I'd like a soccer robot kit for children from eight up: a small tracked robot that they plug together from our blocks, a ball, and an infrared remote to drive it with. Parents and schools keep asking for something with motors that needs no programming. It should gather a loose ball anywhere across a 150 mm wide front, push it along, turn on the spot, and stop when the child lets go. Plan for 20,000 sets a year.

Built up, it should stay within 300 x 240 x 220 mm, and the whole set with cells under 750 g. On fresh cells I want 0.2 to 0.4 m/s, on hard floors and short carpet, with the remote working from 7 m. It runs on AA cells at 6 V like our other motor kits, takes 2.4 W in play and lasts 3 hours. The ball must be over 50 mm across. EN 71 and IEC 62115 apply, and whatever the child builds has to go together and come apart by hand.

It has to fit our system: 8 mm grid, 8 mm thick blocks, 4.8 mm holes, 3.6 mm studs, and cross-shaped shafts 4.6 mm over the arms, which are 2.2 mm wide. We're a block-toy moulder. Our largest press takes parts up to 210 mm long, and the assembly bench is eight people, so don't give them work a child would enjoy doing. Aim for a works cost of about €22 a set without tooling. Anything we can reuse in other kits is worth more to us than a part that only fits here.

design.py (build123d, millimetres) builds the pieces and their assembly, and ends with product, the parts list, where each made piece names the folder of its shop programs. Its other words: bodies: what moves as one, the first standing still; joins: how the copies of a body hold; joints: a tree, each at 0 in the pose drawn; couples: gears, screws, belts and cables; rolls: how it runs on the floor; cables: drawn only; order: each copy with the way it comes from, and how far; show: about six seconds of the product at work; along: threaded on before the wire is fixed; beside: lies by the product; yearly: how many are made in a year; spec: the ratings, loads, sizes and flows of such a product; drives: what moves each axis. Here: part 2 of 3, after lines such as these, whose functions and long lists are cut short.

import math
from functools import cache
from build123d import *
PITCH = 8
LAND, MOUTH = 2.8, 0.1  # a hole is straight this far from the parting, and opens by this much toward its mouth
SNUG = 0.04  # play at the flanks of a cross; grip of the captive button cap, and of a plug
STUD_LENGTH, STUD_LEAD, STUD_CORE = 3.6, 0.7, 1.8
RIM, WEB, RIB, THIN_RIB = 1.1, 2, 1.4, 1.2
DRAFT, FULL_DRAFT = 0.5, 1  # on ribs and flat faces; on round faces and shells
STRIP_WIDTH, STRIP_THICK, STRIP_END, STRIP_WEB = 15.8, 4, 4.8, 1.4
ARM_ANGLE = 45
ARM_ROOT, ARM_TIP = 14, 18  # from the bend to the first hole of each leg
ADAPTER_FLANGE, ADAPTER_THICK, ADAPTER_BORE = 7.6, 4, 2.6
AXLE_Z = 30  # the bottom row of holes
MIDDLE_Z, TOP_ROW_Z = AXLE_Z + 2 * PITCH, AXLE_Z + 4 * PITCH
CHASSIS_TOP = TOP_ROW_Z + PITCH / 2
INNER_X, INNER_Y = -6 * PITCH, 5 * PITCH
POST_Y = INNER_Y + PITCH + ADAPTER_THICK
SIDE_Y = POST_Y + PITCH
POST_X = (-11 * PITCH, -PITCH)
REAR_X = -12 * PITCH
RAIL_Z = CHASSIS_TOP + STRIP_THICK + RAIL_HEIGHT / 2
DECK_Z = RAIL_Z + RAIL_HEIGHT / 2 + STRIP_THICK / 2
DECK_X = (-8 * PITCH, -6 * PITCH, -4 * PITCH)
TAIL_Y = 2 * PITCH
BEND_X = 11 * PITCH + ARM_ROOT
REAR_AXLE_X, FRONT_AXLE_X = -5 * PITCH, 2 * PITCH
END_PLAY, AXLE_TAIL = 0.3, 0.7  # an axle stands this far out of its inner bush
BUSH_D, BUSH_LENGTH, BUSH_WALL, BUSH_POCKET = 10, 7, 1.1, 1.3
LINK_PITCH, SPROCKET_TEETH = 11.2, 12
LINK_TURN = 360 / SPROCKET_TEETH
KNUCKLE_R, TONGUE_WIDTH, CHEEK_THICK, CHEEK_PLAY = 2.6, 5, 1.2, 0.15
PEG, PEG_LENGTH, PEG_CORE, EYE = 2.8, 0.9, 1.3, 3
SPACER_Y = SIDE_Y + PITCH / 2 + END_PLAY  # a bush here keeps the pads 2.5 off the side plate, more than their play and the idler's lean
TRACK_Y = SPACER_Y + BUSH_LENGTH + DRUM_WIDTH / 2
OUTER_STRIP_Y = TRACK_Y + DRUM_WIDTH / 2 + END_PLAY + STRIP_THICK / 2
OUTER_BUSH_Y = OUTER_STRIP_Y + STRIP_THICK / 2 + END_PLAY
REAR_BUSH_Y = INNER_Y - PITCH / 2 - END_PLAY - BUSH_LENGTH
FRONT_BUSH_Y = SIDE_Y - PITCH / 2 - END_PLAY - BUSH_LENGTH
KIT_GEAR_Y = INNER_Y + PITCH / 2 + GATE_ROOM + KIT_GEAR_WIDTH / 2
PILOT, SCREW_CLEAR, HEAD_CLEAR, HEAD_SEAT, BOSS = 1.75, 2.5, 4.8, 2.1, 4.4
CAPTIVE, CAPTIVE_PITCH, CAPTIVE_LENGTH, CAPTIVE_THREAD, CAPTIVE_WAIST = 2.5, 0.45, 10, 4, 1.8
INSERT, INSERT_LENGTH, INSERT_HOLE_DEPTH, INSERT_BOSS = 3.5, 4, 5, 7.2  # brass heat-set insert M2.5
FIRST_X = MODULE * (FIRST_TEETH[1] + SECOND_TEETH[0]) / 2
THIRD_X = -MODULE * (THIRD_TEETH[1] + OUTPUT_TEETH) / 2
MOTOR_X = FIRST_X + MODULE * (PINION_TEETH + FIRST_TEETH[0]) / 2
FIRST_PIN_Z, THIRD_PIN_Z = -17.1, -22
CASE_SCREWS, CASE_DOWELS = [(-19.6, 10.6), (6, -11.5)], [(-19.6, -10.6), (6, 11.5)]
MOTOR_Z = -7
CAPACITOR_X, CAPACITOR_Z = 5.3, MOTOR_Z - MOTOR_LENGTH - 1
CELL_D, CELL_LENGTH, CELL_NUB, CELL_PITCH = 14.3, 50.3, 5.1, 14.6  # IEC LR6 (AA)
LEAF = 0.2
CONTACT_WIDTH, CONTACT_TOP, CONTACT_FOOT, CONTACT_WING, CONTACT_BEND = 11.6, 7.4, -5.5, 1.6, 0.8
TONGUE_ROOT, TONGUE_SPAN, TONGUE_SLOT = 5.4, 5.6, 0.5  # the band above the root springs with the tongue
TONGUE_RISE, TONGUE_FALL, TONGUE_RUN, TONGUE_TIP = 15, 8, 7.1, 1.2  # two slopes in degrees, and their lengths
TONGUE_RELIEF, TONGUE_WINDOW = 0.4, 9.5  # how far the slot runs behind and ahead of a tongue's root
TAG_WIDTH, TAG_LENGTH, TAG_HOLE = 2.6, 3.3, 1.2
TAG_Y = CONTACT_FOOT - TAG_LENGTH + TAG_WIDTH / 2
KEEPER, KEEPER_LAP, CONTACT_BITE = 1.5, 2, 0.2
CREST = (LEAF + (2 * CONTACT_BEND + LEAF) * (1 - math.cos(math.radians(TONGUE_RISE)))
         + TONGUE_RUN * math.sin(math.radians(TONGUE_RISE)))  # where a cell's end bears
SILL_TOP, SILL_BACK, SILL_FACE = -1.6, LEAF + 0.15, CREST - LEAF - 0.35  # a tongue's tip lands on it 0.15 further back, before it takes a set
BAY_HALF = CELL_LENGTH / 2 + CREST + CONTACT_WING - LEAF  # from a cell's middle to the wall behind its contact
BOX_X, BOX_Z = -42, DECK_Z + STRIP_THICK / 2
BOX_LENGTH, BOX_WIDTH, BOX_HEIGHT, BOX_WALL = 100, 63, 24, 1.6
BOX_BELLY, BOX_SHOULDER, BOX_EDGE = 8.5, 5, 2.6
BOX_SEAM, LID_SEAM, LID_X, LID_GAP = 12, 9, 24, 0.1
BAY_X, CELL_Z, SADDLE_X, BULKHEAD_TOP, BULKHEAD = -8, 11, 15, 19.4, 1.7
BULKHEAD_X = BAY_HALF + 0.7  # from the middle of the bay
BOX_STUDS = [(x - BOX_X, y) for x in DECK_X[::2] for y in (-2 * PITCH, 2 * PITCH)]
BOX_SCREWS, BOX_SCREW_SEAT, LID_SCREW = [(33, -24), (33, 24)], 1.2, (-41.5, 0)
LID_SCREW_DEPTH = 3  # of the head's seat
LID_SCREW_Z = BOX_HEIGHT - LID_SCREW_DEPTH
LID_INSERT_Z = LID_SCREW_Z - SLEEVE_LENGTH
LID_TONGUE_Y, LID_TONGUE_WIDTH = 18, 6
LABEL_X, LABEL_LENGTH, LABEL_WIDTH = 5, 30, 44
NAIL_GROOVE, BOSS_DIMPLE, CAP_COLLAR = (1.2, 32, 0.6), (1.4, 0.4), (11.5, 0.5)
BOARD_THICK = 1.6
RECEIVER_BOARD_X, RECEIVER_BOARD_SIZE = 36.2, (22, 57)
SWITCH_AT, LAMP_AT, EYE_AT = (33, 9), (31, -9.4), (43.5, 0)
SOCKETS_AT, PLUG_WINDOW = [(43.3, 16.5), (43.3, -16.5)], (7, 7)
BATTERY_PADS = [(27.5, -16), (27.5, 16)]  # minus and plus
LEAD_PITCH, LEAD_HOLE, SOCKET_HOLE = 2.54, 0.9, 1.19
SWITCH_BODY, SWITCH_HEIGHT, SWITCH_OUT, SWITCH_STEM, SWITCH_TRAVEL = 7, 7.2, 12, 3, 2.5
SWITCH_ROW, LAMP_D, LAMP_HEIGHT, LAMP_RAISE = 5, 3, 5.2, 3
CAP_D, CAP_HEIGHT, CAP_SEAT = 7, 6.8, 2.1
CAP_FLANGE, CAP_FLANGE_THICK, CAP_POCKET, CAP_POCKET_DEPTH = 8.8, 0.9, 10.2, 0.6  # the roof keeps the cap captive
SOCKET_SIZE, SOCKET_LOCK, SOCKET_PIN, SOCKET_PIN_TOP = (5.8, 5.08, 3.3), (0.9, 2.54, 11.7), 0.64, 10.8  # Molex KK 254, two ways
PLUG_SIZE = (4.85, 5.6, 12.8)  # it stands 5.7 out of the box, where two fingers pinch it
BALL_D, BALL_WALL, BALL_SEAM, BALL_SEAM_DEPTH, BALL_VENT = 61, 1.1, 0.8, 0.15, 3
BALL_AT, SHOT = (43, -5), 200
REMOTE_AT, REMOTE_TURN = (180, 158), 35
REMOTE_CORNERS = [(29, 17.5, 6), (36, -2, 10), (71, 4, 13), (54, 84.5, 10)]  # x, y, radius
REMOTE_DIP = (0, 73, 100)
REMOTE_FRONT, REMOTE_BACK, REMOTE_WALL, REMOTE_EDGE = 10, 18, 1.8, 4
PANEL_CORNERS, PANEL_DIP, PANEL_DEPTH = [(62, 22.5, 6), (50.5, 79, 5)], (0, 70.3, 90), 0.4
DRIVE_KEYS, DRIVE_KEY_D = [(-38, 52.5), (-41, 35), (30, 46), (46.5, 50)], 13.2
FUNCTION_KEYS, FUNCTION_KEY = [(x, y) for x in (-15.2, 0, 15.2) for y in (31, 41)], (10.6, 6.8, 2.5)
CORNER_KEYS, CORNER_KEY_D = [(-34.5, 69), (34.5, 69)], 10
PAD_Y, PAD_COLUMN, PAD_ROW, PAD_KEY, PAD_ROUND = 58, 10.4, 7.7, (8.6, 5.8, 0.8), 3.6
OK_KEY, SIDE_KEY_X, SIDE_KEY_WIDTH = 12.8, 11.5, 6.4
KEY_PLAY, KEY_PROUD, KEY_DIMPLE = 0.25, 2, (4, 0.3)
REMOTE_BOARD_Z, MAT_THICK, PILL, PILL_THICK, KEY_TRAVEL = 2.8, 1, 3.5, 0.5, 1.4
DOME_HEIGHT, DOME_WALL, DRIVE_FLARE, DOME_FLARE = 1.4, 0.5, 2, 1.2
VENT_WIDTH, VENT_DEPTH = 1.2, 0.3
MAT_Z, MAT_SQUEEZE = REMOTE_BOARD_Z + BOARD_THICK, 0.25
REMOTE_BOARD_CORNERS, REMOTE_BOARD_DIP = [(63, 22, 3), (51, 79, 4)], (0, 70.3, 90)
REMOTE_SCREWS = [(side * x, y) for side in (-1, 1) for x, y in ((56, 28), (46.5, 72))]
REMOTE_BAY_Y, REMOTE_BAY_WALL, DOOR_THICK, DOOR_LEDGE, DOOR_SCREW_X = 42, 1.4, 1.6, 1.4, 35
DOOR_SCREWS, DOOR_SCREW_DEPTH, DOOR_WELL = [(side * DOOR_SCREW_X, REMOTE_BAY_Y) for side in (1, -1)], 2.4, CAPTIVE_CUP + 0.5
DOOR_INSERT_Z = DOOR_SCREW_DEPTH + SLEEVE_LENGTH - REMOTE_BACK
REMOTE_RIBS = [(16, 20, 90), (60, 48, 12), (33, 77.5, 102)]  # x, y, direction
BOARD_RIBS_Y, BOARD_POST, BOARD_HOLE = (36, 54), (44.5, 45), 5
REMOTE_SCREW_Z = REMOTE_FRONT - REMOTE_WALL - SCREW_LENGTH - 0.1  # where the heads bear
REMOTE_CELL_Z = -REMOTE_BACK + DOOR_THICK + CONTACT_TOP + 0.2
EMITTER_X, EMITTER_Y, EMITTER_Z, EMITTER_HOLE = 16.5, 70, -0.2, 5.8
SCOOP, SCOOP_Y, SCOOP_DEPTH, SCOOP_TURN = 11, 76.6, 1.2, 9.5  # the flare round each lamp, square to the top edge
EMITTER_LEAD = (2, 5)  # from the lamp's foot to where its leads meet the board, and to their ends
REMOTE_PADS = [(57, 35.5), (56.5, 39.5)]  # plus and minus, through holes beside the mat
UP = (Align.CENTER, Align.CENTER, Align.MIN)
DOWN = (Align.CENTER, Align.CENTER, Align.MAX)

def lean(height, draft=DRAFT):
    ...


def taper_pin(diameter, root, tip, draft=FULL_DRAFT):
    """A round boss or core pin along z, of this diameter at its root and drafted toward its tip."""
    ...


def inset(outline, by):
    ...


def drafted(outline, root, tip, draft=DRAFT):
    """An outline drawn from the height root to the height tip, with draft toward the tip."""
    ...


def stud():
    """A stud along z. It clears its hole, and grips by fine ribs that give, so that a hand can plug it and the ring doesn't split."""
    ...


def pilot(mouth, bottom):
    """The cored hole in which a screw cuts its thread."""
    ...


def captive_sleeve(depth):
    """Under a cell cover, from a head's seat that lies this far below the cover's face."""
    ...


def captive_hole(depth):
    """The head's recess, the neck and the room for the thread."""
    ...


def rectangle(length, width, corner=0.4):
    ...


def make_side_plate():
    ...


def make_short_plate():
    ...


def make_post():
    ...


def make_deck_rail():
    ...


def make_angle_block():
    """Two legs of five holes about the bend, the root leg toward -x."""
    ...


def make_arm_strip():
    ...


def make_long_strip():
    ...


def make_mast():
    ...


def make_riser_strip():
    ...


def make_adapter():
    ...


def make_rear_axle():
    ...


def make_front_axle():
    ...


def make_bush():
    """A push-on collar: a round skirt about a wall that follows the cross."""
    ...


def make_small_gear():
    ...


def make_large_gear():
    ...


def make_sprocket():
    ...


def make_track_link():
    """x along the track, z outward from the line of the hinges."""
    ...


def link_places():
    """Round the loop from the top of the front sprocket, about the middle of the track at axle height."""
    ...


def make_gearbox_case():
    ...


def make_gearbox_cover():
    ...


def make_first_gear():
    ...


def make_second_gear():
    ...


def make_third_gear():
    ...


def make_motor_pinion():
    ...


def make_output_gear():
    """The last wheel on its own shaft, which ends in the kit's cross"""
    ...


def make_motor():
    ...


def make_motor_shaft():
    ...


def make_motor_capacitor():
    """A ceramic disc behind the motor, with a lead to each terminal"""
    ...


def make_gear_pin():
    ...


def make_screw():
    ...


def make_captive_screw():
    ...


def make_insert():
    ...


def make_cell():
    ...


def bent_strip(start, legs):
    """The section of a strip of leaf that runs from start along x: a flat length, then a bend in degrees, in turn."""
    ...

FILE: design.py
def contact(poles):
    """A channel that grips its slots, with a sprung tongue for each cell. z points to the cell, y to the lid."""
    flat = (CONTACT_WIDTH + (poles - 1) * CELL_PITCH) / 2 - CONTACT_BEND - LEAF
    tongues = [(k - (poles - 1) / 2) * CELL_PITCH for k in range(poles)]
    with BuildPart() as leaf:
        half = bent_strip(0, [(flat, -90), (CONTACT_WING - CONTACT_BEND - LEAF, 0)])
        extrude(Plane.XZ.offset(-CONTACT_TOP) * half, amount=CONTACT_TOP - CONTACT_FOOT, dir=(0, -1, 0))
        mirror(about=Plane.YZ)
        with BuildSketch():  # a window round each tongue, whose slots end round behind the root
            with Locations(*[(x, TONGUE_ROOT - TONGUE_WINDOW / 2) for x in tongues]):
                Rectangle(TONGUE_SPAN + 2 * TONGUE_SLOT, TONGUE_WINDOW)
            with Locations(*[(x + side * (TONGUE_SPAN + TONGUE_SLOT) / 2, TONGUE_ROOT) for x in tongues for side in (1, -1)]):
                SlotOverall(2 * TONGUE_RELIEF, TONGUE_SLOT, rotation=90)
        extrude(amount=2 * LEAF, both=True, mode=Mode.SUBTRACT)
        section = bent_strip(-TONGUE_ROOT - 0.6, [(0.6, TONGUE_RISE), (TONGUE_RUN, -TONGUE_RISE - TONGUE_FALL), (TONGUE_TIP, 0)])
        for x in tongues:
            extrude(Plane((x, 0, 0), x_dir=(0, -1, 0), z_dir=(-1, 0, 0)) * section, amount=TONGUE_SPAN / 2, both=True)
        if poles == 1:  # solder tag
            with Locations((0, CONTACT_FOOT - TAG_LENGTH / 2, 0)):
                Box(TAG_WIDTH, TAG_LENGTH, LEAF, align=UP)
            with Locations((0, TAG_Y)):
                Hole(TAG_HOLE / 2)
    return leaf.part


def make_bridge_contact():
    return contact(2)


def make_end_contact():
    return contact(1)


@cache
def contact_keepers(poles, floor):
    """Two posts for a contact's slots, in its coordinates, from the floor up along the wall behind it, and between them the sill that stops its tongues."""
    half, back, front = (CONTACT_WIDTH + (poles - 1) * CELL_PITCH) / 2, LEAF - CONTACT_WING - 0.5, LEAF + 1.5
    with BuildPart() as posts:
        for side in (1, -1):
            plan = Pos(side * (half + (KEEPER - KEEPER_LAP) / 2), -(front + back) / 2) * rectangle(KEEPER + KEEPER_LAP + 0.4, front - back, 0.3)
            add(Rot(X=-90) * drafted(plan, floor, CONTACT_TOP))
        face = SILL_FACE + lean(SILL_TOP - floor)
        add(Rot(X=-90) * drafted(Pos(0, -(face + SILL_BACK) / 2) * rectangle(2 * half - KEEPER_LAP, face - SILL_BACK, 0.3), floor, SILL_TOP))
    return posts.part


@cache
def contact_slot(poles):
    """The edges of the contact's wings bite into its foot; it opens from there with draft."""
    with BuildSketch() as plan:
        with Locations((0, CONTACT_WING / 2 - LEAF)):
            Rectangle(CONTACT_WIDTH + (poles - 1) * CELL_PITCH, CONTACT_WING - CONTACT_BITE)
    with BuildPart() as slot:
        extrude(Pos(Z=CONTACT_FOOT) * plan.sketch, amount=LAND)
        add(drafted(plan.sketch, CONTACT_FOOT + LAND, CONTACT_TOP + 2, -0.6))
    return Rot(X=-90) * slot.part


def contact_place(x, y, z, way, up=1):
    """On the cell's axis, facing along way in x."""
    return Plane((x - way * (CELL_LENGTH / 2 + CREST), y, z), x_dir=(0, way * up, 0), z_dir=(way, 0, 0)).location


BOX_CELLS = [(k - 1.5) * CELL_PITCH for k in range(4)]
BOX_BRIDGES = [contact_place(BAY_X, y, CELL_Z, way) for y, way in ((-CELL_PITCH, 1), (CELL_PITCH, 1), (0, -1))]
BOX_ENDS = [contact_place(BAY_X, y, CELL_Z, -1) for y in BOX_CELLS[::3]]
REMOTE_CELLS = [REMOTE_BAY_Y + side * CELL_PITCH / 2 for side in (-1, 1)]
REMOTE_BRIDGE = contact_place(0, REMOTE_BAY_Y, REMOTE_CELL_Z, 1, -1)
REMOTE_ENDS = [contact_place(0, y, REMOTE_CELL_Z, -1, -1) for y in REMOTE_CELLS]


# ================================================================ battery and receiver box
@cache
def box_half(seam, far, corner, wall=0.0):
    """The box from a seam to its floor or roof, or with a wall the room in it."""
    with BuildSketch() as plan:
        Rectangle(BOX_LENGTH - 2 * wall, BOX_WIDTH - 2 * wall)
    with BuildPart() as half:
        add(drafted(plan.sketch, seam, far - math.copysign(wall, far - seam), FULL_DRAFT))
        fillet(half.faces().sort_by(Axis.Z)[-1 if far > seam else 0].edges().filter_by(Axis.X), corner - wall)
        ends = half.faces().sort_by(Axis.X)
        fillet([edge for face in (ends[0], ends[-1]) for edge in face.edges() if abs(edge.center().Z - seam) > 0.1], BOX_EDGE - wall)
    return half.part


def make_box_base():
    under_board, sunk = BOX_SEAM - BOARD_THICK, BOX_WALL / 2
    inner_width = BOX_WIDTH - 2 * BOX_WALL
    with BuildPart() as clip:  # what stands on the floor ends inside the wall
        add(box_half(BOX_SEAM, 0, BOX_BELLY, sunk))
        with Locations((0, 0, LID_SEAM)):
            Box(BOX_LENGTH, BOX_WIDTH, BOX_HEIGHT, align=UP, mode=Mode.SUBTRACT)
            Box(BOX_LENGTH - BOX_WALL, inner_width - 0.5, BOX_HEIGHT, align=UP)
    with BuildPart() as inside:
        for side in (1, -1):  # bulkheads behind the contacts
            add(drafted(Pos(BAY_X + side * BULKHEAD_X, 0) * rectangle(BULKHEAD, inner_width - 0.6, 0.3), 0, BULKHEAD_TOP))
        for poles, places in ((2, BOX_BRIDGES), (1, BOX_ENDS)):
            with Locations(*places):
                add(contact_keepers(poles, -CELL_Z))
        with BuildSketch(*[Plane.YZ.offset(BAY_X + x - THIN_RIB / 2) for x in (SADDLE_X, -SADDLE_X)]):  # saddles for the cells
            Rectangle(inner_width, BOX_WALL + 3, align=(Align.CENTER, Align.MIN))
            with Locations(*[(y, CELL_Z) for y in BOX_CELLS]):
                Circle(CELL_D / 2, mode=Mode.SUBTRACT)
        extrude(amount=THIN_RIB)
        with Locations(*BOX_SCREWS):
            add(taper_pin(HEAD_CLEAR + 2.8, 0, under_board))
        with Locations(LID_SCREW):
            add(taper_pin(INSERT_BOSS, 0, LID_INSERT_Z))
        add(drafted(Pos(LID_SCREW[0] + 2.6, 0) * rectangle(3, 4), 0, LID_INSERT_Z - 0.5))
        for y in (PITCH / 2, -PITCH / 2):  # ribs under the board's front edge
            add(drafted(Pos(BOX_LENGTH / 2 - 3, y) * rectangle(4, THIN_RIB, 0.2), 0, under_board))
        add(clip.part, mode=Mode.INTERSECT)
    with BuildPart() as base:
        add(box_half(BOX_SEAM, 0, BOX_BELLY))
        add(box_half(BOX_SEAM, 0, BOX_BELLY, BOX_WALL), mode=Mode.SUBTRACT)
        with Locations((LID_X, 0, LID_SEAM)):  # the lid's skirt comes lower than the cover's
            Box(BOX_LENGTH, 2 * BOX_WIDTH, BOX_HEIGHT, align=(Align.MAX, Align.CENTER, Align.MIN), mode=Mode.SUBTRACT)
        add(inside.part)
        for poles, places in ((2, BOX_BRIDGES), (1, BOX_ENDS)):
            with Locations(*places):
                add(contact_slot(poles), mode=Mode.SUBTRACT)
        for y in BOX_CELLS[::3]:  # ways for the battery leads
            add(drafted(Pos(BAY_X + BULKHEAD_X, y) * rectangle(3.4, 3.4), BULKHEAD_TOP, BOX_WALL + 0.6), mode=Mode.SUBTRACT)
        with Locations(*[Pos(x, y) * Rot(X=180) for x, y in BOX_STUDS]):
            add(stud())
        with Locations(*[(x, y, -STUD_LENGTH) for x, y in BOX_STUDS]):
            Cylinder(ADAPTER_BORE / 2, STUD_LENGTH, align=UP, mode=Mode.SUBTRACT)
        with Locations(*BOX_SCREWS):
            add(taper_pin(HEAD_CLEAR + 0.2, 0, under_board - BOX_SCREW_SEAT), mode=Mode.SUBTRACT)
            Hole(SCREW_CLEAR / 2)
        with Locations((*LID_SCREW, LID_INSERT_Z)):
            Cylinder(INSERT / 2, INSERT_HOLE_DEPTH, align=DOWN, mode=Mode.SUBTRACT)
        with Locations(LID_SCREW):
            add(taper_pin(INSERT_BOSS - 2 * BOX_WALL, 0, LID_INSERT_Z - INSERT_HOLE_DEPTH - THIN_RIB), mode=Mode.SUBTRACT)
        for at in SOCKETS_AT:
            extrude(Pos(*at) * rectangle(*PLUG_WINDOW, 0.6), amount=BOX_WALL, mode=Mode.SUBTRACT)
    return base.part


def eye_window():
    """An arch in the cover's front for the infrared receiver."""
    with BuildPart() as window:
        with BuildSketch(Plane.YZ.offset(BOX_LENGTH / 2 - 3)):
            with Locations((0, BOX_SEAM)):
                arch = Trapezoid(6.6, 8.4, 88, align=(Align.CENTER, Align.MIN))
            fillet(arch.vertices().group_by(Axis.Y)[-1], 2.8)
        extrude(amount=4)
    return window.part


def make_box_cover():
    roof = BOX_HEIGHT - BOX_WALL
    with BuildPart() as cover:
        add(box_half(BOX_SEAM, BOX_HEIGHT, BOX_SHOULDER))
        add(box_half(BOX_SEAM, BOX_HEIGHT, BOX_SHOULDER, BOX_WALL), mode=Mode.SUBTRACT)
        split(bisect_by=Plane((LID_X, 0, BOX_SEAM), z_dir=(1, 0, -lean(1, 0.6))), keep=Keep.TOP)
        with Locations(*BOX_SCREWS):
            add(taper_pin(BOSS + 0.4, roof + 0.3, BOX_SEAM))
            add(pilot(BOX_SEAM, roof - 1), mode=Mode.SUBTRACT)
        with Locations(*[(x, y, BOX_HEIGHT) for x, y in BOX_SCREWS]):
            Cylinder(BOSS_DIMPLE[0] / 2, BOSS_DIMPLE[1], align=DOWN, mode=Mode.SUBTRACT)
        with Locations((*SWITCH_AT, BOX_HEIGHT)):
            Cone(CAP_COLLAR[0] / 2, CAP_COLLAR[0] / 2 - 2 * CAP_COLLAR[1], CAP_COLLAR[1], align=UP)
        with Locations((*SWITCH_AT, roof)):
            Hole(CAP_D / 2 + 0.3)
            Cylinder(CAP_POCKET / 2, CAP_POCKET_DEPTH, align=UP, mode=Mode.SUBTRACT)
        with Locations(LAMP_AT):
            Hole(1.2)
        add(eye_window(), mode=Mode.SUBTRACT)
    return cover.part


def make_battery_lid():
    roof = BOX_HEIGHT - BOX_WALL
    with BuildPart() as lid:
        add(box_half(LID_SEAM, BOX_HEIGHT, BOX_SHOULDER))
        add(box_half(LID_SEAM, BOX_HEIGHT, BOX_SHOULDER, BOX_WALL), mode=Mode.SUBTRACT)
        split(bisect_by=Plane((LID_X - LID_GAP, 0, LID_SEAM), z_dir=(1, 0, lean(1, 0.6))), keep=Keep.BOTTOM)
        for y in (LID_TONGUE_Y, -LID_TONGUE_Y):  # tongues under the cover's roof
            with BuildSketch(Plane.XZ.offset(-y - LID_TONGUE_WIDTH / 2)):
                Polygon((LID_X - 3, roof + 0.2), (LID_X - 3, roof - 1.5), (LID_X + 2.4, roof - 1.5), (LID_X + 2.4, roof - 0.5),
                        (LID_X + 1.8, roof - 0.1), (LID_X - 0.4, roof - 0.1), (LID_X - 0.4, roof + 0.2), align=None)
            extrude(amount=LID_TONGUE_WIDTH)
        for x in (BAY_X - SADDLE_X, BAY_X + SADDLE_X):  # ribs that keep the cells down
            add(drafted(Pos(x, 0) * rectangle(THIN_RIB, 3 * CELL_PITCH + 4, 0.2), roof + 0.2, CELL_Z + CELL_D / 2 + 0.5))
        with Locations((*LID_SCREW, LID_SCREW_Z)):
            add(captive_sleeve(LID_SCREW_DEPTH))
            add(captive_hole(LID_SCREW_DEPTH), mode=Mode.SUBTRACT)
        with Locations((LID_X, 0, BOX_HEIGHT)):  # a groove for a fingernail
            Box(2 * NAIL_GROOVE[0], NAIL_GROOVE[1], 2 * NAIL_GROOVE[2], mode=Mode.SUBTRACT)
        extrude(Pos(LABEL_X, 0, BOX_HEIGHT) * rectangle(LABEL_LENGTH, LABEL_WIDTH, 2), amount=-0.4, mode=Mode.SUBTRACT)
    return lid.part


def make_button_cap():
    with BuildPart() as cap:
        add(taper_pin(CAP_D, 0, CAP_HEIGHT))
        fillet(cap.edges().sort_by(Axis.Z)[-1], 0.6)
        Cylinder(CAP_FLANGE / 2, CAP_FLANGE_THICK, align=UP)
        Box(SWITCH_STEM - SNUG, SWITCH_STEM - SNUG, CAP_SEAT, align=UP, mode=Mode.SUBTRACT)
        Cylinder(1.2, CAP_HEIGHT - 1.8, align=UP, mode=Mode.SUBTRACT)
    return cap.part


def on_receiver(x, y):
    return x - RECEIVER_BOARD_X, y


def make_receiver_board():
    with BuildPart() as board:
        extrude(rectangle(*RECEIVER_BOARD_SIZE, 1.5), amount=BOARD_THICK)
        with Locations(*[on_receiver(*at) for at in BOX_SCREWS]):
            Hole(SCREW_CLEAR / 2)
        with Locations(on_receiver(*SWITCH_AT)):
            with GridLocations(LEAD_PITCH, SWITCH_ROW, 3, 2):
                Hole(LEAD_HOLE / 2)
        with Locations(*[on_receiver(*at) for at in BATTERY_PADS]):
            Hole(LEAD_HOLE / 2)
        for at, leads, drill in ((EYE_AT, 3, LEAD_HOLE), (LAMP_AT, 2, LEAD_HOLE), *[(at, 2, SOCKET_HOLE) for at in SOCKETS_AT]):
            with Locations(on_receiver(*at)):
                with GridLocations(0, LEAD_PITCH, 1, leads):
                    Hole(drill / 2)
    return board.part


def make_switch_body():
    with BuildPart() as body:
        Box(SWITCH_BODY, SWITCH_BODY, SWITCH_HEIGHT, align=UP)
        chamfer(body.faces().sort_by(Axis.Z)[-1].edges(), 0.3)
        with Locations((0, 0, SWITCH_HEIGHT)):
            Box(SWITCH_STEM + 0.2, SWITCH_STEM + 0.2, 3, mode=Mode.SUBTRACT)
        with Locations((0, 0, SWITCH_HEIGHT - 0.7)):  # room for the stem's foot
            Box(SWITCH_STEM + 1.2, SWITCH_STEM + 1.2, SWITCH_TRAVEL + 1.05, align=DOWN, mode=Mode.SUBTRACT)
        with GridLocations(LEAD_PITCH, SWITCH_ROW, 3, 2):
            Box(0.6, 0.3, 3.2, align=DOWN)
    return body.part


def make_switch_stem():
    with BuildPart() as stem:
        with Locations((0, 0, SWITCH_HEIGHT - 1.75)):
            Box(SWITCH_STEM + 1, SWITCH_STEM + 1, 1, align=UP)
            Box(SWITCH_STEM, SWITCH_STEM, SWITCH_OUT - SWITCH_HEIGHT + 1.75, align=UP)
        chamfer(stem.faces().sort_by(Axis.Z)[-1].edges(), 0.3)
    return stem.part


def make_infrared_receiver():
    with BuildPart() as eye:
        Box(3, 6.4, 7.6, align=UP)
        with Locations((1.5, 0, 4.8)):
            Sphere(2.5)
        with Locations((-1.5, 0, 0)):
            Box(3, 8, 20, align=(Align.MAX, Align.CENTER, Align.CENTER), mode=Mode.SUBTRACT)
        with GridLocations(0, LEAD_PITCH, 1, 3):
            Box(0.4, 0.5, 3, align=DOWN)
    return eye.part


def lamp(diameter, height):
    with BuildPart() as bulb:
        Cylinder(diameter / 2 + 0.4, 1, align=UP)
        Cylinder(diameter / 2, height, align=UP)
        fillet(bulb.edges().sort_by(Axis.Z)[-1], diameter / 2 - 0.1)
    return bulb.part


def make_power_lamp():
    with BuildPart() as led:
        add(lamp(LAMP_D, LAMP_HEIGHT))
        with GridLocations(0, LEAD_PITCH, 1, 2):
            Box(0.5, 0.5, LAMP_RAISE + 3, align=DOWN)
    return led.part


def make_motor_socket():
    with BuildPart() as socket:
        Box(*SOCKET_SIZE, align=UP)
        with Locations(((SOCKET_LOCK[0] - SOCKET_SIZE[0]) / 2, 0)):
            Box(*SOCKET_LOCK, align=UP)  # the friction lock, which also keys the plug
        with Locations((0, 0, SOCKET_PIN_TOP)):
            with GridLocations(0, LEAD_PITCH, 1, 2):
                Box(SOCKET_PIN, SOCKET_PIN, SOCKET_PIN_TOP + 3.4, align=DOWN)
    return socket.part


def make_motor_plug():
    with BuildPart() as plug:
        with Locations(((SOCKET_SIZE[0] - PLUG_SIZE[0]) / 2, 0, SOCKET_SIZE[2])):
            Box(*PLUG_SIZE, align=UP)
        with Locations(((SOCKET_LOCK[0] + 0.1 - SOCKET_SIZE[0]) / 2, 0, SOCKET_SIZE[2])):
            with GridLocations(0, PLUG_SIZE[1] - 1, 1, 2):
                Box(SOCKET_LOCK[0] + 0.1, 1, PLUG_SIZE[2], align=UP)  # ribs that straddle the lock
        with GridLocations(0, LEAD_PITCH, 1, 2):
            Box(SOCKET_PIN - SNUG, SOCKET_PIN - SNUG, SOCKET_PIN_TOP + 0.5, align=UP, mode=Mode.SUBTRACT)
    return plug.part


# ================================================================ ball
def ball_panels():
    """For each of the 12 pentagons and 20 hexagons, the plane that touches a ball of radius 1 at its middle, and its corners on that plane."""
    tilt = math.atan(2)
    poles = [Vector(0, 0, 1)] + [Vector(math.sin(tilt), 0, math.cos(tilt)).rotate(Axis.Z, 72 * k) for k in range(5)]
    poles += [-p for p in poles]
    near = lambda a, b: 0.4 < a.dot(b) < 0.5
    corners = [(a * 2.4 + b).normalized() for a in poles for b in poles if near(a, b)]
    hexagons = [(a + b + c).normalized() for i, a in enumerate(poles) for j, b in enumerate(poles[:i]) for c in poles[:j] if near(a, b) and near(b, c) and near(a, c)]
    panels = []
    for middle, count in [(p, 5) for p in poles] + [(h, 6) for h in hexagons]:
        plane = Plane(middle, z_dir=middle)
        points = [plane.to_local_coords(c / c.dot(middle)) for c in sorted(corners, key=lambda c: -c.dot(middle))[:count]]
        panels.append((plane, sorted([(p.X, p.Y) for p in points], key=lambda p: math.atan2(p[1], p[0]))))
    return panels


def ball_skin():
    radius = BALL_D / 2
    with BuildPart() as ball:
        Sphere(radius - BALL_SEAM_DEPTH)
        for plane, corners in ball_panels():
            with BuildPart(mode=Mode.PRIVATE) as panel:
                for height in (radius * 0.8, radius * 1.05):
                    with BuildSketch(Plane.XY.offset(height)):
                        Polygon(*[(x * height, y * height) for x, y in corners], align=None)
                        offset(amount=-BALL_SEAM / 2, kind=Kind.INTERSECTION)
                loft(ruled=True)
                Sphere(radius, rotation=(90, 0, 0), mode=Mode.INTERSECT)
            add(Plane((0, 0, 0), x_dir=plane.x_dir, z_dir=plane.z_dir) * panel.part)
    return ball.part


def make_ball():
    with BuildPart() as ball:
        add(ball_skin())
        Sphere(BALL_D / 2 - BALL_WALL, mode=Mode.SUBTRACT)
        Cylinder(BALL_VENT / 2, BALL_D, align=UP, mode=Mode.SUBTRACT)  # where it was blown
    return ball.part


# ================================================================ remote
def rounded_outline(corners):
    """A polygon through (x, y, radius), anticlockwise."""
    with BuildSketch() as outline:
        Polygon(*[c[:2] for c in corners], align=None)
        for x, y, radius in corners:
            fillet(outline.vertices().sort_by_distance((x, y, 0))[0], radius)
    return outline.sketch


def symmetric(corners, dip):
    return rounded_outline([*corners, dip, *[(-x, y, r) for x, y, r in corners[::-1]]])


@cache
def remote_half(depth, wall=0.0):
    """The remote from its seam to its face or back, or with a wall the room in it."""
    outline = symmetric(REMOTE_CORNERS, REMOTE_DIP)
    with BuildPart() as half:
        add(drafted(inset(outline, wall) if wall else outline, 0, depth - math.copysign(wall, depth), FULL_DRAFT))
        fillet(half.faces().sort_by(Axis.Z)[-1 if depth > 0 else 0].edges(), REMOTE_EDGE - wall)
    return half.part


def key_outlines(group):
    """The middle, the corners (x, y, radius) or the diameter, and the web's flare of each orange or grey key."""
    def box(width, height, radius, outer=None):
        return [(sx * width / 2, sy * height / 2, PAD_ROUND if (sx, sy) == outer else radius) for sx, sy in ((1, -1), (1, 1), (-1, 1), (-1, -1))]
    if group == "orange":
        return [(at, DRIVE_KEY_D, DRIVE_FLARE) for at in DRIVE_KEYS] + [(at, box(*FUNCTION_KEY), DOME_FLARE) for at in FUNCTION_KEYS]
    keys = [(at, CORNER_KEY_D, DOME_FLARE) for at in CORNER_KEYS] + [((0, PAD_Y), box(OK_KEY, *PAD_KEY[1:]), DOME_FLARE)]
    keys += [((i * PAD_COLUMN, PAD_Y + j * PAD_ROW), box(*PAD_KEY, outer=(i, j)), DOME_FLARE) for i in (-1, 0, 1) for j in (-1, 1)]
    return keys + [((i * SIDE_KEY_X, PAD_Y), box(SIDE_KEY_WIDTH, *PAD_KEY[1:]), DOME_FLARE) for i in (-1, 1)]


def key_face(at, shape, more, z):
    if isinstance(shape, list):
        face = rounded_outline([(x + more * x / abs(x), y + more * y / abs(y), r + more) for x, y, r in shape])
    else:
        with BuildSketch() as disc:
            Circle(shape / 2 + more)
        face = disc.sketch
    return Pos(*at, z) * face


# The two mats meet along a line that runs between the grey and the orange keys
MAT_OUTLINES = {
    "orange": [(-50.5, 25.5), (50.5, 25.5), (55.6, 44), (55.6, 52), (52.5, 61.5), (20.2, 61.5), (20.2, 45.8), (-20.2, 45.8), (-20.2, 61.5), (-50.5, 61.5)],
    "grey": [(-42, 61.7), (-20, 61.7), (-20, 46), (20, 46), (20, 61.7), (42, 61.7), (42, 76), (29, 76), (23, 70.4), (-23, 70.4), (-29, 76), (-42, 76)],
}
MAT_POSTS = {"orange": [(-27, 36), (27, 32), (-26, 56), (39, 37)], "grey": [(-23.5, 66), (23.5, 66)]}


def mat_keys(group):
    """The keys from the mats' origin, which lies under the middle of the number pad."""
    return [((x, y - PAD_Y), shape, flare) for (x, y), shape, flare in key_outlines(group)]


def dome(foot, flare, height):
    """Straight through the mat, then drawn in at the slope of the web."""
    with BuildPart() as cone:
        extrude(foot, amount=MAT_THICK + height, dir=(0, 0, 1))
        top = cone.faces().sort_by(Axis.Z)[-1]
        chamfer(top.edges(), flare * height / DOME_HEIGHT, height, reference=top)
    return cone.part


def dome_rooms(group, more=0.0):
    """The hollow under each key, and the channel that lets its air out to the mat's edge."""
    edge = min(y for _, y in MAT_OUTLINES[group]) - PAD_Y
    with BuildPart() as rooms:
        for at, shape, flare in mat_keys(group):
            across = DOME_WALL * math.hypot(flare, DOME_HEIGHT) / DOME_HEIGHT - more
            add(dome(key_face(at, shape, flare - across, 0), flare, DOME_HEIGHT + more))
            with Locations(at):
                Box(VENT_WIDTH, at[1] - edge + 1, VENT_DEPTH, align=(Align.CENTER, Align.MAX, Align.MIN))
    return rooms.part


def keypad(group):
    dome_top, top = MAT_THICK + DOME_HEIGHT, REMOTE_FRONT + KEY_PROUD - MAT_Z
    with BuildPart() as mat:
        with BuildSketch():
            with Locations((0, -PAD_Y)):
                Polygon(*MAT_OUTLINES[group], align=None)
        extrude(amount=MAT_THICK)
        for at, shape, flare in mat_keys(group):
            add(dome(key_face(at, shape, flare, 0), flare, DOME_HEIGHT))
            extrude(key_face(at, shape, 0, dome_top), amount=top - dome_top, dir=(0, 0, 1))
        fillet(mat.edges().group_by(Axis.Z)[-1], 0.6)
        add(dome_rooms(group), mode=Mode.SUBTRACT)
        for at, shape, _ in mat_keys(group):
            with Locations((*at, dome_top)):  # the stem that carries the pill
                Cylinder(PILL / 2, dome_top - KEY_TRAVEL - PILL_THICK, align=DOWN)
            if shape == DRIVE_KEY_D:
                with Locations((*at, top)):
                    Cone(KEY_DIMPLE[0] / 4, KEY_DIMPLE[0] / 2, KEY_DIMPLE[1], align=DOWN, mode=Mode.SUBTRACT)
    return mat.part


def pill_places(group):
    return [Pos(*at, KEY_TRAVEL) for at, _, _ in mat_keys(group)]


def make_contact_pill():
    """Laid in the keypad's mould and cured onto its stem; it closes the comb on the board"""
    with BuildPart() as pill:
        Cylinder(PILL / 2, PILL_THICK, align=UP)
    return pill.part


def make_orange_keypad():
    return keypad("orange")


def make_grey_keypad():
    return keypad("grey")


def emitter_notches():
    with BuildPart() as notches:
        with Locations(*[Plane((side * EMITTER_X, EMITTER_Y, 0), z_dir=(0, 1, 0)) for side in (1, -1)]):
            Cylinder(EMITTER_HOLE / 2, 12, align=UP)
        with Locations(*[Pos(side * EMITTER_X, SCOOP_Y) * Rot(Z=side * SCOOP_TURN) * Rot(X=-90) for side in (1, -1)]):
            Cone(EMITTER_HOLE / 2 - 0.2, SCOOP / 2, SCOOP_DEPTH, align=DOWN)
            Cone(SCOOP / 2, SCOOP / 2 - 0.5, 1.5, align=UP)
    return notches.part


def make_remote_front():
    ceiling, panel = REMOTE_FRONT - REMOTE_WALL, REMOTE_FRONT - PANEL_DEPTH
    with BuildPart() as front:
        add(remote_half(REMOTE_FRONT))
        add(remote_half(REMOTE_FRONT, REMOTE_WALL), mode=Mode.SUBTRACT)
        extrude(Pos(Z=panel) * symmetric(PANEL_CORNERS, PANEL_DIP), amount=PANEL_DEPTH, dir=(0, 0, 1), mode=Mode.SUBTRACT)
        with BuildSketch(Plane.XY.offset(panel)):  # a shallow dish round each pair of drive keys
            for a, b in (DRIVE_KEYS[:2], DRIVE_KEYS[2:]):
                SlotCenterPoint(((a[0] + b[0]) / 2, (a[1] + b[1]) / 2), a, DRIVE_KEY_D + 3)
        extrude(amount=-0.3, mode=Mode.SUBTRACT)
        for at, shape, _ in key_outlines("orange") + key_outlines("grey"):
            extrude(key_face(at, shape, KEY_PLAY, ceiling), amount=REMOTE_WALL, dir=(0, 0, 1), mode=Mode.SUBTRACT)
        with Locations(*REMOTE_SCREWS):  # each boss passes through the board and seats on a post of the back; its ribs keep the board down
            add(taper_pin(BOSS + 0.2, ceiling + 0.6, REMOTE_BOARD_Z))
            add(drafted(rectangle(THIN_RIB, BOARD_HOLE + 2.2, 0.2), ceiling + 0.6, MAT_Z + 0.1))
            add(pilot(REMOTE_BOARD_Z, ceiling + 0.5), mode=Mode.SUBTRACT)
        with Locations(*MAT_POSTS["orange"], *MAT_POSTS["grey"]):
            add(taper_pin(2, ceiling, MAT_Z + MAT_THICK - MAT_SQUEEZE))
        add(emitter_notches(), mode=Mode.SUBTRACT)
    return front.part


def remote_bay(more=0.0):
    """The cells' bay, open to the back; with more, its outside."""
    plan = Pos(0, REMOTE_BAY_Y) * rectangle(2 * BAY_HALF + 0.3 + 2 * more, 2 * CELL_PITCH + 0.8 + 2 * more, 0.4 + more)
    return drafted(plan, -REMOTE_BACK, REMOTE_CELL_Z + CELL_D / 2 + more)


def door_outline(more=0.0):
    return Pos(0, REMOTE_BAY_Y) * rectangle(2 * (DOOR_SCREW_X + 5 + more), 2 * (CELL_PITCH + DOOR_LEDGE + 0.4 + more), 2 + more)


def remote_wells():
    with BuildPart() as wells:
        with Locations(*REMOTE_SCREWS):
            add(taper_pin(HEAD_CLEAR + 0.4, -REMOTE_BACK, REMOTE_SCREW_Z))
    return wells.part


def locating_ribs():
    """Ribs on the back's wall that enter the front half"""
    with BuildPart() as ribs:
        for x, y, turn in REMOTE_RIBS:
            for side in (1, -1):
                add(drafted(Pos(side * x, y) * Rot(Z=side * turn) * rectangle(6, 1.8, 0.3), -REMOTE_BACK, 2))
        add(remote_half(-REMOTE_BACK, REMOTE_WALL / 2) + remote_half(REMOTE_FRONT, REMOTE_WALL + 0.1), mode=Mode.INTERSECT)
    return ribs.part

def make_remote_back():
    """The back with its cells' bay"""
    floor = REMOTE_CELL_Z + CELL_D / 2
    with BuildPart() as back:
        add(remote_half(-REMOTE_BACK))
        add(remote_half(-REMOTE_BACK, REMOTE_WALL), mode=Mode.SUBTRACT)
        add(locating_ribs())
        extrude(Pos(Z=1 - REMOTE_BACK) * door_outline(1.4), amount=DOOR_THICK + 0.5)
        add(remote_bay(REMOTE_BAY_WALL))
        with Locations(*DOOR_SCREWS):
            add(taper_pin(DOOR_WELL + 2 * REMOTE_BAY_WALL, 1 - REMOTE_BACK, DOOR_INSERT_Z + REMOTE_BAY_WALL))
            add(taper_pin(INSERT_BOSS, DOOR_INSERT_Z, DOOR_INSERT_Z + INSERT_HOLE_DEPTH + REMOTE_BAY_WALL))
        with Locations(*REMOTE_SCREWS):
            add(taper_pin(HEAD_CLEAR + 3, 1 - REMOTE_BACK, REMOTE_BOARD_Z))
        for y in BOARD_RIBS_Y:  # ribs that carry the board under the keys
            extrude(Pos(0, y, floor + 1) * rectangle(24, RIB, 0.2), amount=REMOTE_BOARD_Z - floor - 1)
        with Locations(*[(side * BOARD_POST[0], BOARD_POST[1]) for side in (1, -1)]):
            add(taper_pin(3, 1 - REMOTE_BACK, REMOTE_BOARD_Z))
        add(remote_bay(), mode=Mode.SUBTRACT)
        for poles, places in ((2, [REMOTE_BRIDGE]), (1, REMOTE_ENDS)):
            with Locations(*places):
                add(contact_keepers(poles, -CELL_D / 2 - 0.5))
                add(contact_slot(poles), mode=Mode.SUBTRACT)
        with Locations(*REMOTE_ENDS):  # ways for the solder tags
            with Locations((0, -CELL_D / 2 - 1, SILL_BACK - 0.05)):
                Box(TAG_WIDTH + 1, 4, CONTACT_WING, align=DOWN, mode=Mode.SUBTRACT)
        extrude(Pos(Z=-REMOTE_BACK) * door_outline(0.2), amount=DOOR_THICK, mode=Mode.SUBTRACT)
        with Locations(*DOOR_SCREWS):
            add(taper_pin(DOOR_WELL, -REMOTE_BACK, DOOR_INSERT_Z), mode=Mode.SUBTRACT)
            with Locations((0, 0, DOOR_INSERT_Z)):
                Cylinder(INSERT / 2, INSERT_HOLE_DEPTH, align=UP, mode=Mode.SUBTRACT)
        add(remote_wells(), mode=Mode.SUBTRACT)
        with Locations(*REMOTE_SCREWS):
            Hole(SCREW_CLEAR / 2)
        add(emitter_notches(), mode=Mode.SUBTRACT)
    return back.part


def make_remote_door():
    with BuildPart() as door:
        extrude(door_outline(), amount=DOOR_THICK)
        with Locations(*[Location((x, y, DOOR_SCREW_DEPTH), (180, 0, 0)) for x, y in DOOR_SCREWS]):
            add(captive_sleeve(DOOR_SCREW_DEPTH))
            add(captive_hole(DOOR_SCREW_DEPTH), mode=Mode.SUBTRACT)
    return door.part


def make_remote_board():
    with BuildPart() as board:
        extrude(symmetric(REMOTE_BOARD_CORNERS, REMOTE_BOARD_DIP), amount=BOARD_THICK, dir=(0, 0, 1))
        with Locations(*REMOTE_SCREWS):
            Hole(BOARD_HOLE / 2)
        with Locations(*REMOTE_PADS):
            Hole(LEAD_HOLE / 2)
    return board.part


def make_infrared_emitter():
    """A 5 mm lamp along z, its leads bent over to lie on the board."""
    rise, (knee, end) = REMOTE_BOARD_Z - EMITTER_Z, EMITTER_LEAD
    with BuildPart() as led:
        add(lamp(5, 8.6))
        with BuildSketch(Plane.YZ.offset(LEAD_PITCH / 2 - 0.25), Plane.YZ.offset(-LEAD_PITCH / 2 - 0.25)):
            Polygon((0.25, 0.2), (0.25, -knee), (0.5 - rise, -knee), (0.5 - rise, -end), (-rise, -end), (-rise, 0.5 - knee),
                    (-0.25, 0.5 - knee), (-0.25, 0.2), align=None)
        extrude(amount=0.5)
    return led.part


# ================================================================ assembly
SIDES = (1, -1)  # left, right


def outward(side, x, y, z):
    """z points away from the robot's middle, x forward."""
    return Location((x, side * y, z), (-90 * side, 0, 0))


def facing(origin, x_dir, z_dir):
    return Plane(origin, x_dir=x_dir, z_dir=z_dir).location


GEARMOTORS = [outward(side, REAR_AXLE_X, INNER_Y - PITCH / 2, TOP_ROW_Z) for side in SIDES]
ARMS = [Location((BEND_X, side * POST_Y, TOP_ROW_Z), (0 if side > 0 else 180, 0, 0)) for side in SIDES]
ARM_STRIP = Rot(Z=ARM_ANGLE) * Location((ARM_TIP + 2 * PITCH, -(PITCH + STRIP_THICK) / 2, 0), (90, 0, 0))
BOX = Pos(BOX_X, 0, BOX_Z)
REMOTE = Pos(*REMOTE_AT, 0) * Rot(Z=REMOTE_TURN) * Rot(X=90) * Pos(Y=-symmetric(REMOTE_CORNERS, REMOTE_DIP).bounding_box().min.Y)
MATS = REMOTE * Pos(0, PAD_Y, MAT_Z)

if __name__ == "__main__":
    side_plate, short_plate, post, adapter = make_side_plate(), make_short_plate(), make_post(), make_adapter()
    riser, rail, long_strip, arm_strip, angle_block = make_riser_strip(), make_deck_rail(), make_long_strip(), make_arm_strip(), make_angle_block()
    rear_axle, front_axle, red_bush = make_rear_axle(), make_front_axle(), make_bush()
    small_gear, large_gear, sprocket, link = make_small_gear(), make_large_gear(), make_sprocket(), make_track_link()
    case, case_cover, motor, motor_shaft, capacitor = make_gearbox_case(), make_gearbox_cover(), make_motor(), make_motor_shaft(), make_motor_capacitor()
    pinion, first, second, third, output = make_motor_pinion(), make_first_gear(), make_second_gear(), make_third_gear(), make_output_gear()
    pin, screw, cell, bridge, end = make_gear_pin(), make_screw(), make_cell(), make_bridge_contact(), make_end_contact()
    socket, plug, emitter = make_motor_socket(), make_motor_plug(), make_infrared_emitter()
    captive_screw, insert, pill = make_captive_screw(), make_insert(), make_contact_pill()
    axles = [(side, x) for side in SIDES for x in (REAR_AXLE_X, FRONT_AXLE_X)]
    tail_x = REAR_X - 2 * PITCH
    assembly = Compound(children=[
        facing((0, 0, MIDDLE_Z), (0, -1, 0), (-1, 0, 0)) * short_plate,  # Short plate-1
        *[outward(1, INNER_X, side * INNER_Y, MIDDLE_Z) * short_plate for side in SIDES],  # Short plate
        facing((REAR_X, 0, MIDDLE_Z), (0, -1, 0), (-1, 0, 0)) * short_plate,  # Short plate-4
        *[outward(-1, 0, -side * SIDE_Y, MIDDLE_Z) * side_plate for side in SIDES],  # Side plate
        *[outward(side, x, INNER_Y + (PITCH + ADAPTER_THICK) / 2, z) * adapter for side in SIDES for x in POST_X for z in (AXLE_Z, TOP_ROW_Z)],  # Adapter
        *[facing((x, side * POST_Y, MIDDLE_Z), (0, 0, 1), (-side, 0, 0)) * post for side in SIDES for x in POST_X],  # Post
        *[facing((REAR_X - PITCH, side * TAIL_Y, MIDDLE_Z), (0, 0, -1), (0, -1, 0)) * post for side in SIDES],  # Post
        *[facing((tail_x, side * TAIL_Y, MIDDLE_Z - 2 * PITCH), (0, 0, -1), (0, -1, 0)) * post for side in SIDES],  # Post
        *[facing((tail_x, side * TAIL_Y, MIDDLE_Z + 4 * PITCH), (0, 0, 1), (0, 1, 0)) * post for side in SIDES],  # Post
        facing((tail_x - (PITCH + STRIP_THICK) / 2, TAIL_Y, AXLE_Z + 10 * PITCH), (0, 0, 1), (1, 0, 0)) * make_mast(),  # Mast-1
        *[Pos(INNER_X, side * INNER_Y, CHASSIS_TOP + STRIP_THICK / 2) * riser for side in SIDES],  # Riser strip
        *[outward(1, INNER_X, side * INNER_Y, RAIL_Z) * rail for side in SIDES],  # Deck rail
        *[Location((x, 0, DECK_Z), (0, 0, 90)) * long_strip for x in DECK_X],  # Long strip
        *[outward(side, REAR_AXLE_X + 3 * PITCH, OUTER_STRIP_Y, AXLE_Z) * long_strip for side in SIDES],  # Long strip
        *[place * angle_block for place in ARMS],  # Angle block
        *[place * ARM_STRIP * arm_strip for place in ARMS],  # Arm strip
        *[outward(side, REAR_AXLE_X, REAR_BUSH_Y - AXLE_TAIL, AXLE_Z) * rear_axle for side in SIDES],  # Rear axle
        *[outward(side, FRONT_AXLE_X, FRONT_BUSH_Y - AXLE_TAIL, AXLE_Z) * front_axle for side in SIDES],  # Front axle
        *[outward(side, x, OUTER_BUSH_Y + BUSH_LENGTH, AXLE_Z) * Rot(X=180) * red_bush for side, x in axles],  # Bush
        *[outward(side, x, REAR_BUSH_Y if x < 0 else FRONT_BUSH_Y, AXLE_Z) * red_bush for side, x in axles],  # Bush
        *[outward(side, x, SPACER_Y, AXLE_Z) * red_bush for side, x in axles],  # Bush
        *[outward(side, x, TRACK_Y, AXLE_Z) * sprocket for side, x in axles],  # Sprocket
        *[Pos(0, side * TRACK_Y, AXLE_Z) * place * link for side in SIDES for place in link_places()],  # Track link
        *[outward(side, REAR_AXLE_X, KIT_GEAR_Y, AXLE_Z) * Rot(X=180) * large_gear for side in SIDES],  # Large gear
        *[outward(side, REAR_AXLE_X, KIT_GEAR_Y, TOP_ROW_Z) * Rot(X=180) * small_gear for side in SIDES],  # Small gear
        *[place * case for place in GEARMOTORS],  # Gearbox case
        *[place * case_cover for place in GEARMOTORS],  # Gearbox cover
        *[place * Pos(MOTOR_X, 0, MOTOR_Z) * motor for place in GEARMOTORS],  # Motor
        *[place * Pos(MOTOR_X, 0, MOTOR_Z) * motor_shaft for place in GEARMOTORS],  # Motor shaft
        *[place * Pos(MOTOR_X, 0, CAPACITOR_Z) * capacitor for place in GEARMOTORS],  # Motor capacitor
        *[place * Pos(MOTOR_X, 0) * pinion for place in GEARMOTORS],  # Motor pinion
        *[place * Pos(FIRST_X, 0) * first for place in GEARMOTORS],  # First gear
        *[place * second for place in GEARMOTORS],  # Second gear
        *[place * Pos(THIRD_X, 0) * third for place in GEARMOTORS],  # Third gear
        *[place * output for place in GEARMOTORS],  # Output gear
        *[place * Pos(x, 0, z) * pin for place in GEARMOTORS for x, z in ((FIRST_X, FIRST_PIN_Z), (THIRD_X, THIRD_PIN_Z))],  # Gear pin
        *[place * Pos(x, y, -HEAD_SEAT) * screw for place in GEARMOTORS for x, y in CASE_SCREWS],  # Screw
        BOX * make_box_base(),  # Box base-1
        BOX * make_box_cover(),  # Box cover-1
        BOX * make_battery_lid(),  # Battery lid-1
        *[BOX * place * bridge for place in BOX_BRIDGES],  # Bridge contact
        *[BOX * place * end for place in BOX_ENDS],  # End contact
        *[BOX * Location((BAY_X, y, CELL_Z), (0, -90 * (-1) ** k, 0)) * Pos(Z=-CELL_LENGTH / 2) * cell for k, y in enumerate(BOX_CELLS)],  # Cell
        BOX * Pos(RECEIVER_BOARD_X, 0, BOX_SEAM - BOARD_THICK) * make_receiver_board(),  # Receiver board-1
        BOX * Pos(*SWITCH_AT, BOX_SEAM) * make_switch_body(),  # Power switch-1
        BOX * Pos(*SWITCH_AT, BOX_SEAM) * make_switch_stem(),  # Power switch stem-1
        BOX * Pos(*SWITCH_AT, BOX_SEAM + SWITCH_OUT - CAP_SEAT) * make_button_cap(),  # Button cap-1
        BOX * Pos(*EYE_AT, BOX_SEAM) * make_infrared_receiver(),  # Infrared receiver-1
        BOX * Pos(*LAMP_AT, BOX_SEAM + LAMP_RAISE) * make_power_lamp(),  # Power lamp-1
        *[BOX * Location((x, y, BOX_SEAM - BOARD_THICK), (180, 0, 0)) * socket for x, y in SOCKETS_AT],  # Motor socket
        *[BOX * Location((x, y, BOX_SEAM - BOARD_THICK), (180, 0, 0)) * plug for x, y in SOCKETS_AT],  # Motor plug
        *[BOX * Location((x, y, BOX_SEAM - BOARD_THICK - BOX_SCREW_SEAT), (180, 0, 0)) * screw for x, y in BOX_SCREWS],  # Screw
        BOX * Pos(*LID_SCREW, LID_INSERT_Z) * insert,  # Insert-1
        BOX * Pos(*LID_SCREW, LID_SCREW_Z) * captive_screw,  # Captive screw-1
        Location((*BALL_AT, BALL_D / 2), (0, -110, 0)) * make_ball(),  # Ball-1
        REMOTE * make_remote_front(),  # Remote front-1
        REMOTE * make_remote_back(),  # Remote back-1
        REMOTE * Pos(Z=-REMOTE_BACK) * make_remote_door(),  # Remote door-1
        MATS * make_orange_keypad(),  # Orange keypad-1
        MATS * make_grey_keypad(),  # Grey keypad-1
        *[MATS * place * pill for group in MAT_OUTLINES for place in pill_places(group)],  # Contact pill
        REMOTE * Pos(Z=REMOTE_BOARD_Z) * make_remote_board(),  # Remote board-1
        *[REMOTE * Location((side * EMITTER_X, EMITTER_Y, EMITTER_Z), (-90, 0, 0)) * emitter for side in SIDES],  # Infrared emitter
        REMOTE * REMOTE_BRIDGE * bridge,  # Bridge contact-4
        *[REMOTE * place * end for place in REMOTE_ENDS],  # End contact
        *[REMOTE * Location((0, y, REMOTE_CELL_Z), (0, 90 * (-1) ** k, 0)) * Pos(Z=-CELL_LENGTH / 2) * cell for k, y in enumerate(REMOTE_CELLS)],  # Cell
        *[REMOTE * Location((x, y, REMOTE_SCREW_Z), (180, 0, 0)) * screw for x, y in REMOTE_SCREWS],  # Screw
        *[REMOTE * Location((x, y, DOOR_INSERT_Z), (180, 0, 0)) * insert for x, y in DOOR_SCREWS],  # Insert
        *[REMOTE * Location((x, y, DOOR_SCREW_DEPTH - REMOTE_BACK), (180, 0, 0)) * captive_screw for x, y in DOOR_SCREWS],  # Captive screw
    ])

# ================================================================ product
MADE = {
    "Side plate": ("ABS", "#d4d5d3 plastic"), "Short plate": ("ABS", "#d4d5d3 plastic"),
    "Post": ("ABS", "clear #58b8f0 plastic"), "Adapter": ("ABS", "#e8541c plastic"),
    "Riser strip": ("ABS", "#5c5654 plastic"), "Deck rail": ("ABS", "clear #22a04a plastic"), "Angle block": ("ABS", "clear #35b45c plastic"),
    "Arm strip": ("ABS", "white plastic"), "Long strip": ("ABS", "white plastic"), "Mast": ("ABS", "white plastic"),
    "Rear axle": ("acetal (POM)", "#55555a plastic"), "Front axle": ("acetal (POM)", "#55555a plastic"),
    "Bush": ("LDPE", "#b81c28 plastic"),
    "Small gear": ("acetal (POM)", "#e8541c plastic"), "Large gear": ("acetal (POM)", "#e8541c plastic"),
    "Sprocket": ("ABS", "#e8541c plastic"), "Track link": ("acetal (POM)", "#4a4a4e plastic"),
    "Gearbox case": ("ABS", "#2c2c30 plastic"), "Gearbox cover": ("ABS", "#2c2c30 plastic"),
    "Motor pinion": ("acetal (POM)", "white plastic"), "First gear": ("acetal (POM)", "white plastic"), "Second gear": ("acetal (POM)", "white plastic"),
    "Third gear": ("acetal (POM)", "white plastic"), "Output gear": ("acetal (POM)", "white plastic"),
    "Box base": ("ABS", "clear #0f9a48 plastic"), "Box cover": ("ABS", "clear #0f9a48 plastic"), "Battery lid": ("ABS", "clear #0f9a48 plastic"),
    "Button cap": ("ABS", "#f8761e plastic"), "Receiver board": ("FR4", "green"), "Remote board": ("FR4", "green"),
    "Bridge contact": ("spring steel", "nickel"), "End contact": ("spring steel", "nickel"),
    "Ball": ("HDPE", "white plastic"),
    "Remote front": ("ABS", "white plastic"), "Remote back": ("ABS", "white plastic"), "Remote door": ("ABS", "white plastic"),
    "Orange keypad": ("silicone", "#f8661e plastic"), "Grey keypad": ("silicone", "#a8b0bc plastic"),
}
MOTOR = "brushed DC motor 130, 6 V, 17000 rpm, 0.17 A under load"
SWITCH = "PCB latching push switch 7 x 7, self-locking"
BOUGHT = {
    "Motor": {"bought": MOTOR, "material": "steel", "finish": "zinc steel", "grams": 16.6},
    "Motor shaft": {"bought": MOTOR, "material": "steel", "finish": "steel", "grams": 0.3},
    "Motor capacitor": {"bought": "ceramic disc capacitor 100 nF 50 V", "material": "ceramic", "finish": "#c8862c plastic", "grams": 0.1},
    "Gear pin": {"bought": "ISO2338 2x16"},
    "Screw": {"bought": "TAPPING 2.2x8"},
    "Captive screw": {"bought": "captive pan head screw M2.5 x 10, cross recess, waisted shank, 4 mm of thread", "material": "steel", "finish": "zinc steel", "grams": 0.5,
                      "threads": [{"male": True, "d": CAPTIVE, "pitch": CAPTIVE_PITCH, "from": [0, 0, CAPTIVE_THREAD - CAPTIVE_LENGTH], "to": [0, 0, -CAPTIVE_LENGTH]}]},
    "Insert": {"bought": "INSERT M2.5x4"},
    "Contact pill": {"bought": "conductive carbon rubber pill 3.5 x 0.5, under 100 ohm", "material": "silicone", "finish": "black rubber", "grams": 0.006},
    "Cell": {"bought": "CELL AA", "grams": 23},
    "Power switch": {"bought": SWITCH, "material": "pa66", "finish": "light grey plastic", "grams": 0.6},
    "Power switch stem": {"bought": SWITCH, "material": "pom", "finish": "white plastic", "grams": 0.1},
    "Infrared receiver": {"bought": "infrared receiver module 38 kHz, 3.3 V", "material": "epoxy", "finish": "black plastic", "grams": 0.4},
    "Power lamp": {"bought": "red LED 3 mm, 2 V 2 mA", "material": "epoxy", "finish": "red plastic", "grams": 0.15},
    "Motor socket": {"bought": "Molex KK 254 header 22-27-2021, 2 ways, friction lock, 4 A", "material": "pa66", "finish": "white plastic", "grams": 0.3},
    "Motor plug": {"bought": "Molex KK 254 plug 22-01-3027, 2 ways, keyed, 4 A", "material": "pa66", "finish": "white plastic", "grams": 0.4},
    "Infrared emitter": {"bought": "infrared LED 5 mm, 940 nm, 1.3 V 50 mA", "material": "epoxy", "finish": "clear", "grams": 0.3},
}
pieces = {name: {"folder": name.lower().replace(" ", "_"), "material": material, "finish": finish} for name, (material, finish) in MADE.items()} | BOUGHT
for name in ("Bridge contact", "End contact"):
    pieces[name]["flexible"] = True


def copies(name, *numbers):
    return [f"{name}-{n}" for n in numbers]


def spot(place, *at):
    return list((place * Pos(*at)).position)


def way(place, *along):
    return list((place * Pos(*along)).position - place.position)


def put(what, along, travel):
    return {"put": what if isinstance(what, list) else [what], "from": list(along), "travel": travel}


def swing_in(link, place):
    """A link is clicked on in line with the last one, and swung down onto the sprocket; the last of a bend closes the loop as it swings."""
    swing = LINK_TURN + 3
    in_line = place * Rot(Y=-swing)
    return {"put": [link], "turn": {"at": spot(place, -LINK_PITCH / 2, 0, 0), "axis": [0, 1, 0], "angle": -swing},
            "path": [way(in_line, KNUCKLE_R + EYE / 2, 0, 0), way(in_line, 0, 0, 45)]}


# The remote's keys sink on their rubber domes and have no joints
bodies = {"frame": ["Short plate-1"], "power button": ["Power switch stem-1", "Button cap-1"], "ball": ["Ball-1"]}
joints = [{"name": "power button", "type": "slide", "on": "frame", "moves": "power button",
           "at": spot(BOX, *SWITCH_AT, BOX_SEAM + SWITCH_OUT), "axis": [0, 0, -1], "range": [0, SWITCH_TRAVEL]},
          {"name": "ball", "type": "slide", "on": "frame", "moves": "ball", "loose": True,  # it lies on the floor and rolls any way
           "at": [*BALL_AT, BALL_D / 2], "axis": [1, 0, 0], "range": [0, SHOT]}]
joins, couples, drives, wheels, walls, running_gear = [], [], [], [], [], []
TOP, FORWARD, BACKWARD, BELOW = (0, 0, 1), (1, 0, 0), (-1, 0, 0), (0, 0, -1)
